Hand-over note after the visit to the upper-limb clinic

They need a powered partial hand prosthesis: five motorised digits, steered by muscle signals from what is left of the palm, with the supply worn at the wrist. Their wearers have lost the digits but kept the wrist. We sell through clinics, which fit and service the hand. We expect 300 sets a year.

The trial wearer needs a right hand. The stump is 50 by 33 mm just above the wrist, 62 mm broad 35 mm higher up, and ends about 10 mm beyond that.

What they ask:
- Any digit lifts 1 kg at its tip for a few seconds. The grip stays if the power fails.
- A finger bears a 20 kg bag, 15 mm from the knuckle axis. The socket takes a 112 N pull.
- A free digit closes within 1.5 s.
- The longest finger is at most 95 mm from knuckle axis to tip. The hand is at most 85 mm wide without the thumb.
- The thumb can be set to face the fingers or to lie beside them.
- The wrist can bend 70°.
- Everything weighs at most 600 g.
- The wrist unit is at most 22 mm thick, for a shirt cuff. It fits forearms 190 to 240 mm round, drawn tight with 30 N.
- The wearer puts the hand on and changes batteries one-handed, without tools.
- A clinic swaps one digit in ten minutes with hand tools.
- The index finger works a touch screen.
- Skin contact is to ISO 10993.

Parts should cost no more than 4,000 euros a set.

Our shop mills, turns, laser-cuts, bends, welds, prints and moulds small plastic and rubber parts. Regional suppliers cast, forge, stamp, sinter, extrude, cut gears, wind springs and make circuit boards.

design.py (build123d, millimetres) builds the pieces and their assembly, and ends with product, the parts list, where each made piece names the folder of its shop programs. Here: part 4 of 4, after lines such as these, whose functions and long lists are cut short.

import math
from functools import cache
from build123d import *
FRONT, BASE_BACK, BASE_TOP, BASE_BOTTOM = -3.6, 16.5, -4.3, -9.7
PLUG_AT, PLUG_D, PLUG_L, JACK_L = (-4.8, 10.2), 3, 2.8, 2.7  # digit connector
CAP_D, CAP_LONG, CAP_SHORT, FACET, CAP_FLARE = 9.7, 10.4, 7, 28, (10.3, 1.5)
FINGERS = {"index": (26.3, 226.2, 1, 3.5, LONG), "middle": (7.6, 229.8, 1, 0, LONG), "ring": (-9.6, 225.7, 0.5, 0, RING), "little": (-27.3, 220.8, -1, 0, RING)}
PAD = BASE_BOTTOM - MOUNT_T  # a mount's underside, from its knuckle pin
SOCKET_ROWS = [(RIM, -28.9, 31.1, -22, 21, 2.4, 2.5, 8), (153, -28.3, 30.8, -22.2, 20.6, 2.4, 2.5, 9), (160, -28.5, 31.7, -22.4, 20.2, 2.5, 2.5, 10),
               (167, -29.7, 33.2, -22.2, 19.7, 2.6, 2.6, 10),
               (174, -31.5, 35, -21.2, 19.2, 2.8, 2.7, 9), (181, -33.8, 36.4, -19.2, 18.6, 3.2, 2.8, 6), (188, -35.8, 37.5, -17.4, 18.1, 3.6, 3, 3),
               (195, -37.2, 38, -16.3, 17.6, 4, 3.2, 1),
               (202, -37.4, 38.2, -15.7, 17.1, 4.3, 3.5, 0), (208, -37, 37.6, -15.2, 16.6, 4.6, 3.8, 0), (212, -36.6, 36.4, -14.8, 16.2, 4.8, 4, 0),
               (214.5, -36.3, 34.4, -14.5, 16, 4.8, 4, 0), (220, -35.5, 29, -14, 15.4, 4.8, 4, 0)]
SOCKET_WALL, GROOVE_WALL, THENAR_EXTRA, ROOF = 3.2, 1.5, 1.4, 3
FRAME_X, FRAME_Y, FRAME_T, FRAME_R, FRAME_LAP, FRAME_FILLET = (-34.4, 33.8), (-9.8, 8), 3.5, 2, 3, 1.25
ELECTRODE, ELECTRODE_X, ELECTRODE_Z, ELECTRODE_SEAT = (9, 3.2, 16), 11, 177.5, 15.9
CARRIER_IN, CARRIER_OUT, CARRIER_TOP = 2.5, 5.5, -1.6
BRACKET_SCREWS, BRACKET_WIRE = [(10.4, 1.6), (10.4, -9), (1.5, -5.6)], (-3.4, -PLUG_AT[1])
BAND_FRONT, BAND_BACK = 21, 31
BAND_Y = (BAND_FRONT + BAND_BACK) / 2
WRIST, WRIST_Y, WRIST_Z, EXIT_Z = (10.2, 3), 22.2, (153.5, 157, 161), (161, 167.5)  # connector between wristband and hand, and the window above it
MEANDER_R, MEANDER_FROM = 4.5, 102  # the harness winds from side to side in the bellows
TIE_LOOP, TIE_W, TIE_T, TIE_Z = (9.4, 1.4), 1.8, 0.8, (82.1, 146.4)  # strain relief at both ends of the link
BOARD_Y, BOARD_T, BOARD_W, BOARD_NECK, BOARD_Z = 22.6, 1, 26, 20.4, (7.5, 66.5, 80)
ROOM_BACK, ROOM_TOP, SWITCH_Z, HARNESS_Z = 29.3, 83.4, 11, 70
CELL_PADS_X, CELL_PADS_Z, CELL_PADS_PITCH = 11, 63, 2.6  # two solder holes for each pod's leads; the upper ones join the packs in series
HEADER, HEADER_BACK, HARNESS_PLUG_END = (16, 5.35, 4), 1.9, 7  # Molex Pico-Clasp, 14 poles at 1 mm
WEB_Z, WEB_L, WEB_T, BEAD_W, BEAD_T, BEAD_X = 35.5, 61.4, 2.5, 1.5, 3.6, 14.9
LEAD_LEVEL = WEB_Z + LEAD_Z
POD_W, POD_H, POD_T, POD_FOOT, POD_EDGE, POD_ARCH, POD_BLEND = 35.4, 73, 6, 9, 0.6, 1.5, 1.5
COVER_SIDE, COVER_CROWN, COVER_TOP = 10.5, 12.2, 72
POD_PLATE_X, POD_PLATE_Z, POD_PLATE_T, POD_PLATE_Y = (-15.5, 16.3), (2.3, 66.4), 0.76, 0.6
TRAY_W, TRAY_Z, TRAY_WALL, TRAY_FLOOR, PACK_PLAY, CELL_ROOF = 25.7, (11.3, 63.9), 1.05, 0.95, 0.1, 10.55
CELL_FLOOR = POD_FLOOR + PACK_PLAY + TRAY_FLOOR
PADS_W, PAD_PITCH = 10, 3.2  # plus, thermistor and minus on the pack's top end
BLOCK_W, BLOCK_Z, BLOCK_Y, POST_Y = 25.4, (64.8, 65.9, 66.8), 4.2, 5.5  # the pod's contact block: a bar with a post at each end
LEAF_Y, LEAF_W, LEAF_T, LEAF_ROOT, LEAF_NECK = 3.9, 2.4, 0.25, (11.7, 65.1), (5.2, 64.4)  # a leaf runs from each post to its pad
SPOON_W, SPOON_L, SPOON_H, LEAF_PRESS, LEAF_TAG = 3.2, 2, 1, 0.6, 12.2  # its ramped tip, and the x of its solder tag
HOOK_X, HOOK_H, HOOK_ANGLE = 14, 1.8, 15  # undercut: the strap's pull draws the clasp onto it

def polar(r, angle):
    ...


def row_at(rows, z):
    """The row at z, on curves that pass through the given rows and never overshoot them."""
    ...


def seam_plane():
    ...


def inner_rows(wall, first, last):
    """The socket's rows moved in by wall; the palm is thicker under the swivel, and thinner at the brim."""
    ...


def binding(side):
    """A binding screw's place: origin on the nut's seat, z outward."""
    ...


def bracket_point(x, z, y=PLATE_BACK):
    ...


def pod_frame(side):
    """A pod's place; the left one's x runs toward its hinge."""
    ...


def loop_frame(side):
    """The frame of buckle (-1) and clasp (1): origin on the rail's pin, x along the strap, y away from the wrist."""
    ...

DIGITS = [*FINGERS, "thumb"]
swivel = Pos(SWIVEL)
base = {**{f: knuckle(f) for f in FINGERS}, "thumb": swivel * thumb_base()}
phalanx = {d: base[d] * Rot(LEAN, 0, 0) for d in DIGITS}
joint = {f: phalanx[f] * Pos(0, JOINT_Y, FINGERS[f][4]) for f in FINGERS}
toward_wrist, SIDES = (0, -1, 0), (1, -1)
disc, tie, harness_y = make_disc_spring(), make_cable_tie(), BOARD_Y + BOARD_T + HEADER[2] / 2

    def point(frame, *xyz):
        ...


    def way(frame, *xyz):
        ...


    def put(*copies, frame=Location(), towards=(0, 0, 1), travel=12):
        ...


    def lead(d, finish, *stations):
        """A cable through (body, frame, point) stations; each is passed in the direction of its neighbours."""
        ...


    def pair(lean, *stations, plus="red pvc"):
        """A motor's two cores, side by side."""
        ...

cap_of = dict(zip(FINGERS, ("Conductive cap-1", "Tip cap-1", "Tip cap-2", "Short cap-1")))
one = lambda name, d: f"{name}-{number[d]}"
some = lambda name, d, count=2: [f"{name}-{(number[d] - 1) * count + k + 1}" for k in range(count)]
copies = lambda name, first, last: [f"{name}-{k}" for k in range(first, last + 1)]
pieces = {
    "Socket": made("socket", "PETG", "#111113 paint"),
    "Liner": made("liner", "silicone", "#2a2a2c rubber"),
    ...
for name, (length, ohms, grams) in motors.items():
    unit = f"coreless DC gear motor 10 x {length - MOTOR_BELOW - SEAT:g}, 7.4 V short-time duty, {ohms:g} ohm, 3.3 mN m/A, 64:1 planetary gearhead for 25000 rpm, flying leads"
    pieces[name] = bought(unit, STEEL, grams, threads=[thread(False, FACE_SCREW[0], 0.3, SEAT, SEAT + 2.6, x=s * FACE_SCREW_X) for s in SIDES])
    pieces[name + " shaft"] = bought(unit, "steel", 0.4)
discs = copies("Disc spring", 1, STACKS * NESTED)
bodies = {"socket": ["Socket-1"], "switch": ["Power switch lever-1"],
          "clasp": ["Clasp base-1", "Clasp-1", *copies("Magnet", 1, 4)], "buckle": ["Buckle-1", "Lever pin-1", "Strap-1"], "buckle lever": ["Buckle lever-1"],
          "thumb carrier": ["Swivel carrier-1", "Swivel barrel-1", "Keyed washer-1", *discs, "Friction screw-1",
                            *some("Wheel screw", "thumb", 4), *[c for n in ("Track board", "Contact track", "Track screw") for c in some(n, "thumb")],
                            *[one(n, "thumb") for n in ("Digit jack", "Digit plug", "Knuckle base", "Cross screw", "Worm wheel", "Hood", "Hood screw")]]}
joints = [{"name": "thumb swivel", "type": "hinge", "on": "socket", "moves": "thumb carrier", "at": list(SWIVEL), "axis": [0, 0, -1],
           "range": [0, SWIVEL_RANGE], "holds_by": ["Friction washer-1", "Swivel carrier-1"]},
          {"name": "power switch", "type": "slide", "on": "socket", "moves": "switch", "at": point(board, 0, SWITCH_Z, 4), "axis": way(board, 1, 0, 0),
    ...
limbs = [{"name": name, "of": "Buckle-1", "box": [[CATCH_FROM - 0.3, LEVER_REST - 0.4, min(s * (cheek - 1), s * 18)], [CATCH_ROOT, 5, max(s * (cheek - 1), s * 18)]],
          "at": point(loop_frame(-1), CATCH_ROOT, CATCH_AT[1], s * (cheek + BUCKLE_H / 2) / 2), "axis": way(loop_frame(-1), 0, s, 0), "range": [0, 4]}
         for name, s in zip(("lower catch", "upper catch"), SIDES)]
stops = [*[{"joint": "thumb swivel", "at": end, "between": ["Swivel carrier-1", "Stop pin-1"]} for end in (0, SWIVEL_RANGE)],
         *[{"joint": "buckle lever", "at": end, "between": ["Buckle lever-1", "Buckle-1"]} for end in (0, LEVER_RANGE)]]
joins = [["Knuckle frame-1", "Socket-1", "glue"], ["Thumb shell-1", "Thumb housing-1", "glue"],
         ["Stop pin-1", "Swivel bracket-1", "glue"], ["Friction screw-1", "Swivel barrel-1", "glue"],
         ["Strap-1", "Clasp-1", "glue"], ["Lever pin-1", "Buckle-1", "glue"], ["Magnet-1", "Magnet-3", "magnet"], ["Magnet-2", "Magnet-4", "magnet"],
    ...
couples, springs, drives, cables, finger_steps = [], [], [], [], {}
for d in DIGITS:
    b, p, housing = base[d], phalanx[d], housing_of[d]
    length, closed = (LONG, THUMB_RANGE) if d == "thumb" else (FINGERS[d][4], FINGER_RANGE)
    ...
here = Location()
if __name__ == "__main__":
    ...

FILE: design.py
    # Each lane: x of its poles on the board's plug, x in the flat bundle, and its place in the round one
    lanes = {"left": (-6.5, -3.9, 0, -1.2), "little": (-4, -2.6, -1.4, -0.6), "ring": (-2, -1.3, -1.4, 0.6), "middle": (0, 0, 0, 0), "thumb": (2, 1.3, 1.4, 0.6),
             "index": (4, 2.6, 1.4, -0.6), "right": (6.5, 3.9, 0, 1.2)}
    behind_liner = lambda x, z: (x, row_at(SOCKET_ROWS, z)[4] - 2.4, z)

    def meander(u, v):
        """A lane's way through the bellows: 38 mm longer than the straight. 80 degrees of the wrist take 36, of which the folds give 25 and the rubber the rest."""
        bends = ((1, 1, (180, 135)), (1, -1, (-90, -45, 0, 45, 90)), (-1, 1, (270, 225, 180, 135, 90)), (1, -1, (-90, -45, 0, 45, 90)), (1, 1, (225, 180)))  # side, sense, angles
        return [(side * MEANDER_R + x, BAND_Y + v, MEANDER_FROM + 2 * MEANDER_R * k + z)
                for k, (side, sense, angles) in enumerate(bends) for x, z in (polar(MEANDER_R - sense * u, a) for a in angles)]

    def wristband_half(name):
        """From its poles on the board's plug to the wrist plug."""
        (pole, flat, u, v), start = lanes[name], HARNESS_Z - HEADER_BACK + HARNESS_PLUG_END
        return [("socket", here, xyz) for xyz in [(pole, harness_y, start), (pole, harness_y, start + 0.8), (flat, harness_y, TIE_Z[0] - 1), (flat, harness_y, TIE_Z[0] + 1.5),
                                                  (u, BAND_Y + v, 96), *meander(u, v), (flat, BAND_Y, TIE_Z[1] - 1.5), (flat, BAND_Y, TIE_Z[1] + 0.5),
                                                  (flat, WRIST_Y + 0.5, WRIST_Z[0] - 0.6), (flat, WRIST_Y + 0.4, WRIST_Z[0])]]

    trunk = lambda x: [(x, WRIST_Y - 0.4, WRIST_Z[2]), (x, WRIST_Y - 1, WRIST_Z[2] + 2), (x, 18.2, EXIT_Z[1] - 1.2), behind_liner(x, 170)]
    climb = lambda x: [behind_liner(x, z) for z in (178, 190, 198)]
    for f in FINGERS:
        x, jack_at = lanes[f][1], point(base[f], *PLUG_AT, BASE_BOTTOM - JACK_L)
        under = point(base[f], *PLUG_AT, PAD - FRAME_T - ROOF + 0.6)
        sweep = [(x + (under[0] - x) * k, y, z) for k, y, z in ((0.1, 13.2, 202), (0.55, 8, 202.2 + (under[2] - 204.6) * 0.3), (0.9, 4, under[2] - 2.4))]
        cables += pair(1, *wristband_half(f)) + pair(math.copysign(1, under[0]), *[("socket", here, xyz) for xyz in [*trunk(x), *climb(x), *sweep, under, jack_at]])
    x, wire = lanes["thumb"][1], bracket_point(*BRACKET_WIRE)
    cables += pair(1, *wristband_half("thumb"), plus="dark grey pvc")
    before_liner = lambda z: (wire.X, inner_rows(GROOVE_WALL + 0.9, z, z + 1)[0][3] + 0.35, z)
    over_liner = [(x + 1, 13, 202.5), (10, 8, 204), (wire.X, -2, 204), (wire.X, -10.5, 202.5), *[before_liner(z) for z in (197, 188, 178, 168)]]
    loop_in = [(-2.1, 6.8, -8), (-1.9, 6, -4.8)]  # a loop behind the barrel gives the swivel its travel
    loop_out = [(-0.4, 5.6, -3), (1.1, 5.2, -5), (1.1, 4.9, -8.4), (CARRIER_OUT - JACK_L, -PLUG_AT[0], -PLUG_AT[1])]
    cables += pair(1, *[("socket", here, xyz) for xyz in [*trunk(x), *climb(x), *over_liner, (wire.X, wire.Y + 0.8, wire.Z + 0.8), (wire.X + 0.2, wire.Y - 2.8, wire.Z)]],
                   *[("socket", swivel, xyz) for xyz in loop_in], *[("thumb carrier", swivel, xyz) for xyz in loop_out], plus="dark grey pvc")
    for s, side in zip(SIDES, ("right", "left")):
        to_electrode = [*trunk(lanes[side][1])[:-1], (s * 6.2, 17, 168.4), (s * 9.4, ELECTRODE_SEAT + 0.5, ELECTRODE_Z - ELECTRODE[2] / 2 + 1.5)]
        cables += [lead(1.1, "grey pvc", *wristband_half(side)), lead(1.1, "grey pvc", *[("socket", here, xyz) for xyz in to_electrode])]
        pod, web_y = pod_frame(s), POD_PLATE_Y + POD_PLATE_T + WEB_T - 0.6
        for pole, colour in ((1, "red pvc"), (-1, "black pvc")):  # the cell's tabs to its pads; the contact block to the board, potted in the hinge web's groove
            z, tab = LEAD_LEVEL + pole * 0.47, TRAY_Z[1] - TRAY_WALL
            cables.append(lead(0.6, colour, *[("socket", pod, (pole * PAD_PITCH, CELL_FLOOR + 1.4, h)) for h in (tab - 0.7, tab)]))
            along_bar = [(x, y, BLOCK_Z[1] + 0.45) for x, y in ((LEAF_TAG, BLOCK_Y + 0.5), (-8, BLOCK_Y + 0.5), (-LEAF_TAG, POST_Y))]
            from_tag = [*along_bar, (-13.5, 4.9, z + 0.9)] if pole > 0 else [(-LEAF_TAG - LEAF_T, BLOCK_Y + 0.4, BLOCK_Z[1] + 0.3), (-13.4, 3.9, z + 1)]
            in_pod = [*from_tag, (-14.2, web_y + 0.3, z + 0.1), (-15.4, web_y, z), (-18, web_y, z)]
            # The far leaf is plus in the right pod and minus in the left: its long lead crosses over the short one, to the lower hole
            arch = [(3.3, 0.4, 3), (1.3, 3.6, 2.9), (0.1, 3.6, 1)] if pole > 0 else [(3.5, 1.4, -0.4), (1.6, 2.5, -0.3), (0.6, 2.2, -0.1)]
            to_hole = [(CELL_PADS_X + u, BOARD_Y + BOARD_T + v, CELL_PADS_Z - pole * CELL_PADS_PITCH / 2 + h) for u, v, h in [*arch, (0, 1, 0), (0, 0, 0)]]
            to_board = [(19.5, BAND_FRONT + WEB_T - 0.6, z), (16, BAND_FRONT + WEB_T, z), *to_hole]
            cables.append(lead(0.9, "black pvc", *[("socket", pod, (s * u, v, h)) for u, v, h in in_pod], *[("socket", here, (s * u, v, h)) for u, v, h in to_board]))

    pod_steps = []
    for k, (s, name) in enumerate(zip(SIDES, ("Right pod-1", "Left pod-1")), 1):
        pod, loop = pod_frame(s), loop_frame(s)
        inward, outward = dict(frame=pod, towards=(0, -1, 0)), dict(frame=pod, towards=(0, 1, 0))
        joins += [[f"Electrode-{k}", "Socket-1", "glue"], *[[f"{n}-{k}", name, "glue"] for n in ("Pod plate", "Foot plate", "Pod contact")], [f"Cover latch-{k}", name, "snap"],
                  [f"Cell cover-{k}", f"Cell tray-{k}", "weld"], [f"Cover latch-{k}", f"Cell cover-{k}", "glue"],  # the weld is ultrasonic; its ridge is not drawn
                  [f"Cell-{k}", f"Cell tray-{k}", "glue"], [f"Pack pads-{k}", f"Cell tray-{k}", "glue"]]
        along, over = dict(frame=loop, towards=(1, 0, 0)), dict(frame=loop, towards=(0, 1, 0))
        if s > 0:
            hung = [put("Clasp base-1", **along), put("Magnet-1", "Magnet-2", **over)]
        else:
            hung = [put("Buckle-1", **along), {**put("Buckle lever-1", **over), "aside": {"lower catch": [0, 0, -0.5], "upper catch": [0, 0, 0.5]}}, put("Lever pin-1", travel=38)]
        pod_steps += [{"group": f"pod {k}", "steps": [
            put(name), put(f"Hinge web-{k}", **inward), *[put(f"{n}-{k}", **inward) for n in ("Pod plate", "Foot plate", "Pod screw")],
            {"group": f"rail {k}", "steps": [put(f"Strap rail-{k}"), *hung, put(f"Rail pin-{k}", travel=55)]}, put(f"@rail {k}", **inward),
            put(*copies("Rail screw", 2 * k - 1, 2 * k), **outward),
            put(f"Pod contact-{k}", *copies("Contact leaf", 2 * k - 1, 2 * k), **outward),
            {"group": f"pack {k}", "steps": [put(f"Cell tray-{k}"), *[put(f"{n}-{k}", **outward) for n in ("Pack pads", "Cell", "Cell cover", "Cover latch")]]},
            {"put": [f"@pack {k}"], "turn": {"at": point(pod, 0, COVER_CROWN, POD_FOOT), "axis": way(pod, -1, 0, 0), "angle": 12}, "path": [way(pod, 0, 0.4, 2), way(pod, 0, 12, 0)]}]},
                      put(f"@pod {k}", towards=(0, -1, 0), travel=20)]

    order = [
        put("Socket-1"), put("Knuckle frame-1", travel=20), put(*copies("Frame screw", 1, 4), towards=(0, 0, -1)),
        *[put(one("Cable bush", f), frame=base[f]) for f in FINGERS], put(*copies("Insert", 1, 3), towards=toward_wrist),
        put(*copies("Insert", 4, 5), towards=(0, 1, 0)),
        {"put": ["Electrode-1", "Electrode-2"], "path": [[0, -10, 0], [0, 0, -50]]},
        *[step for f in FINGERS for step in (put(one("Digit mount", f), frame=base[f]), put(*some("Mount screw", f, 3), one("Digit jack", f), frame=base[f]))],
        {"group": "bracket", "steps": [put("Swivel bracket-1"), put("Stop pin-1", towards=(0, 0, -1)), put("Cable bush-5", towards=(0, 1, 0))]},
        put("@bracket", towards=toward_wrist, travel=25), put(*copies("Bracket screw", 1, 3), towards=toward_wrist, travel=25),
        put("Friction washer-1", towards=toward_wrist), put("Swivel carrier-1", towards=toward_wrist, travel=20), put("Digit jack-5", towards=(1, 0, 0)),
        put("Swivel barrel-1", travel=28),
        *[put(c, towards=(0, 0, -1)) for c in ("Friction washer-2", "Keyed washer-1", *discs, "Friction screw-1")],
        *[step for d in ("thumb", "little", "ring", "index", "middle") for step in finger_steps[d]],
        # The liner is screwed in once, by the prosthetist. The wearer needs no tool: the zip lies in the socket's open flank, and one hand works it
        {"group": "liner", "steps": [put(*copies("Binding nut", 1, 2)), put("Liner-1", towards=(0, 1, 0), travel=45), put("Zip-1", towards=(-1, 0, 0))]},
        {"put": ["@liner"], "path": [[0, -1.5, -0.5], [0, 0, -55]]}, *[put(f"Binding screw-{k}", frame=binding(s).location) for k, s in enumerate(SIDES, 1)],
        put("Wrist jack-1", towards=(0, 1, 0)), {"put": ["Wrist plug-1"], "path": [[0, 0, -3], [0, 10, 0]]},
        put("Link anchor-1", towards=(0, 1, 0)), put(*copies("Anchor screw", 1, 2), towards=(0, 1, 0)), {"put": ["Cable tie-2"], "in_place": "tied"},
        put("Ribbed link-1", towards=(0, 0, -1)),
        {"group": "housing", "steps": [put("Centre housing-1"), put(*copies("Insert", 6, 7), *copies("Small insert", 1, 3), towards=toward_wrist)]},
        put("@housing", towards=(0, 0, -1)),
        # The harness has been drawn through anchor, link and housing, and is tied and plugged in before the board goes down
        {"group": "board", "steps": [put("Controller board-1"), put("Power switch-1", "Power switch lever-1", towards=(0, 1, 0)),
                                     put("Harness socket-1", towards=(0, 1, 0)), put("Harness plug-1")]},
        {"put": ["Cable tie-1"], "in_place": "tied"}, put("@board", towards=toward_wrist, travel=15), put(*copies("Board screw", 1, 3), towards=toward_wrist),
        *pod_steps, put("Centre plate-1", towards=toward_wrist, travel=10),
        put(*copies("Large plate screw", 1, 2), *copies("Small plate screw", 1, 3), towards=toward_wrist),
        {"group": "clasp", "steps": [put("Clasp-1"), put("Magnet-3", "Magnet-4", frame=loop_frame(1), towards=(0, -1, 0))]},
        put("@clasp", frame=loop_frame(1), towards=(*polar(1, 90 + HOOK_ANGLE), 0), travel=8),
        {"put": ["Strap-1"], "in_place": "threaded"}]  # bonded into the clasp, and clamped by the buckle: the band fits forearms of 170 to 270 round

    grip = lambda *angles: {f"{d} knuckle": a for d, a in zip(DIGITS, angles)}
    product = {
        "name": "Myoelectric partial hand prosthesis", "yearly": 300,
        "pieces": pieces, "bodies": bodies, "joins": joins, "joints": joints, "stops": stops, "couples": couples, "springs": springs, "drives": drives,
        "limbs": limbs, "cables": cables, "order": order,
        "slings": [["Strap-1", "clasp", "buckle"]],
        "tools": [*[{"on": cap_of[f], "at": point(joint[f] * seam_plane().location, 0, 0, CAP_SHORT if f == "little" else CAP_LONG), "payload_kg": 1} for f in FINGERS],
                  {"on": "Thumb shell-1", "at": point(phalanx["thumb"], 0, 7, 60), "payload_kg": 1}],
        "show": [{"move": {"thumb swivel": 80}, "seconds": 0.9}, {"move": grip(52, 30, 15, 5, 48), "seconds": 0.9}, {"move": grip(0, 0, 0, 0, 0), "seconds": 0.7},
                 {"move": {"thumb swivel": 0}, "seconds": 0.7},
                 {"move": grip(0, 90, 90, 90, 0), "seconds": 1.2}, {"move": grip(85, 90, 90, 90, 73), "seconds": 1.2}, {"move": grip(0, 0, 0, 0, 0), "seconds": 1.2}],
        "stands": False, "mounted": ["Socket-1", "Centre housing-1"],  # not bolted down, but worn on the hand and forearm
        "spec": {"grams": 500, "volts": 7.4, "loads": [{"on": "Long housing-2", "newtons": 196, "way": way(phalanx["middle"], 0, 1, 0), "at": point(phalanx["middle"], 0, 5.8, 15)},
                                                       {"joint": "middle knuckle", "newton_metres": 2.94}, {"on": "Knuckle frame-1", "newtons": 112, "way": [0, 0, 1]}]},
    }
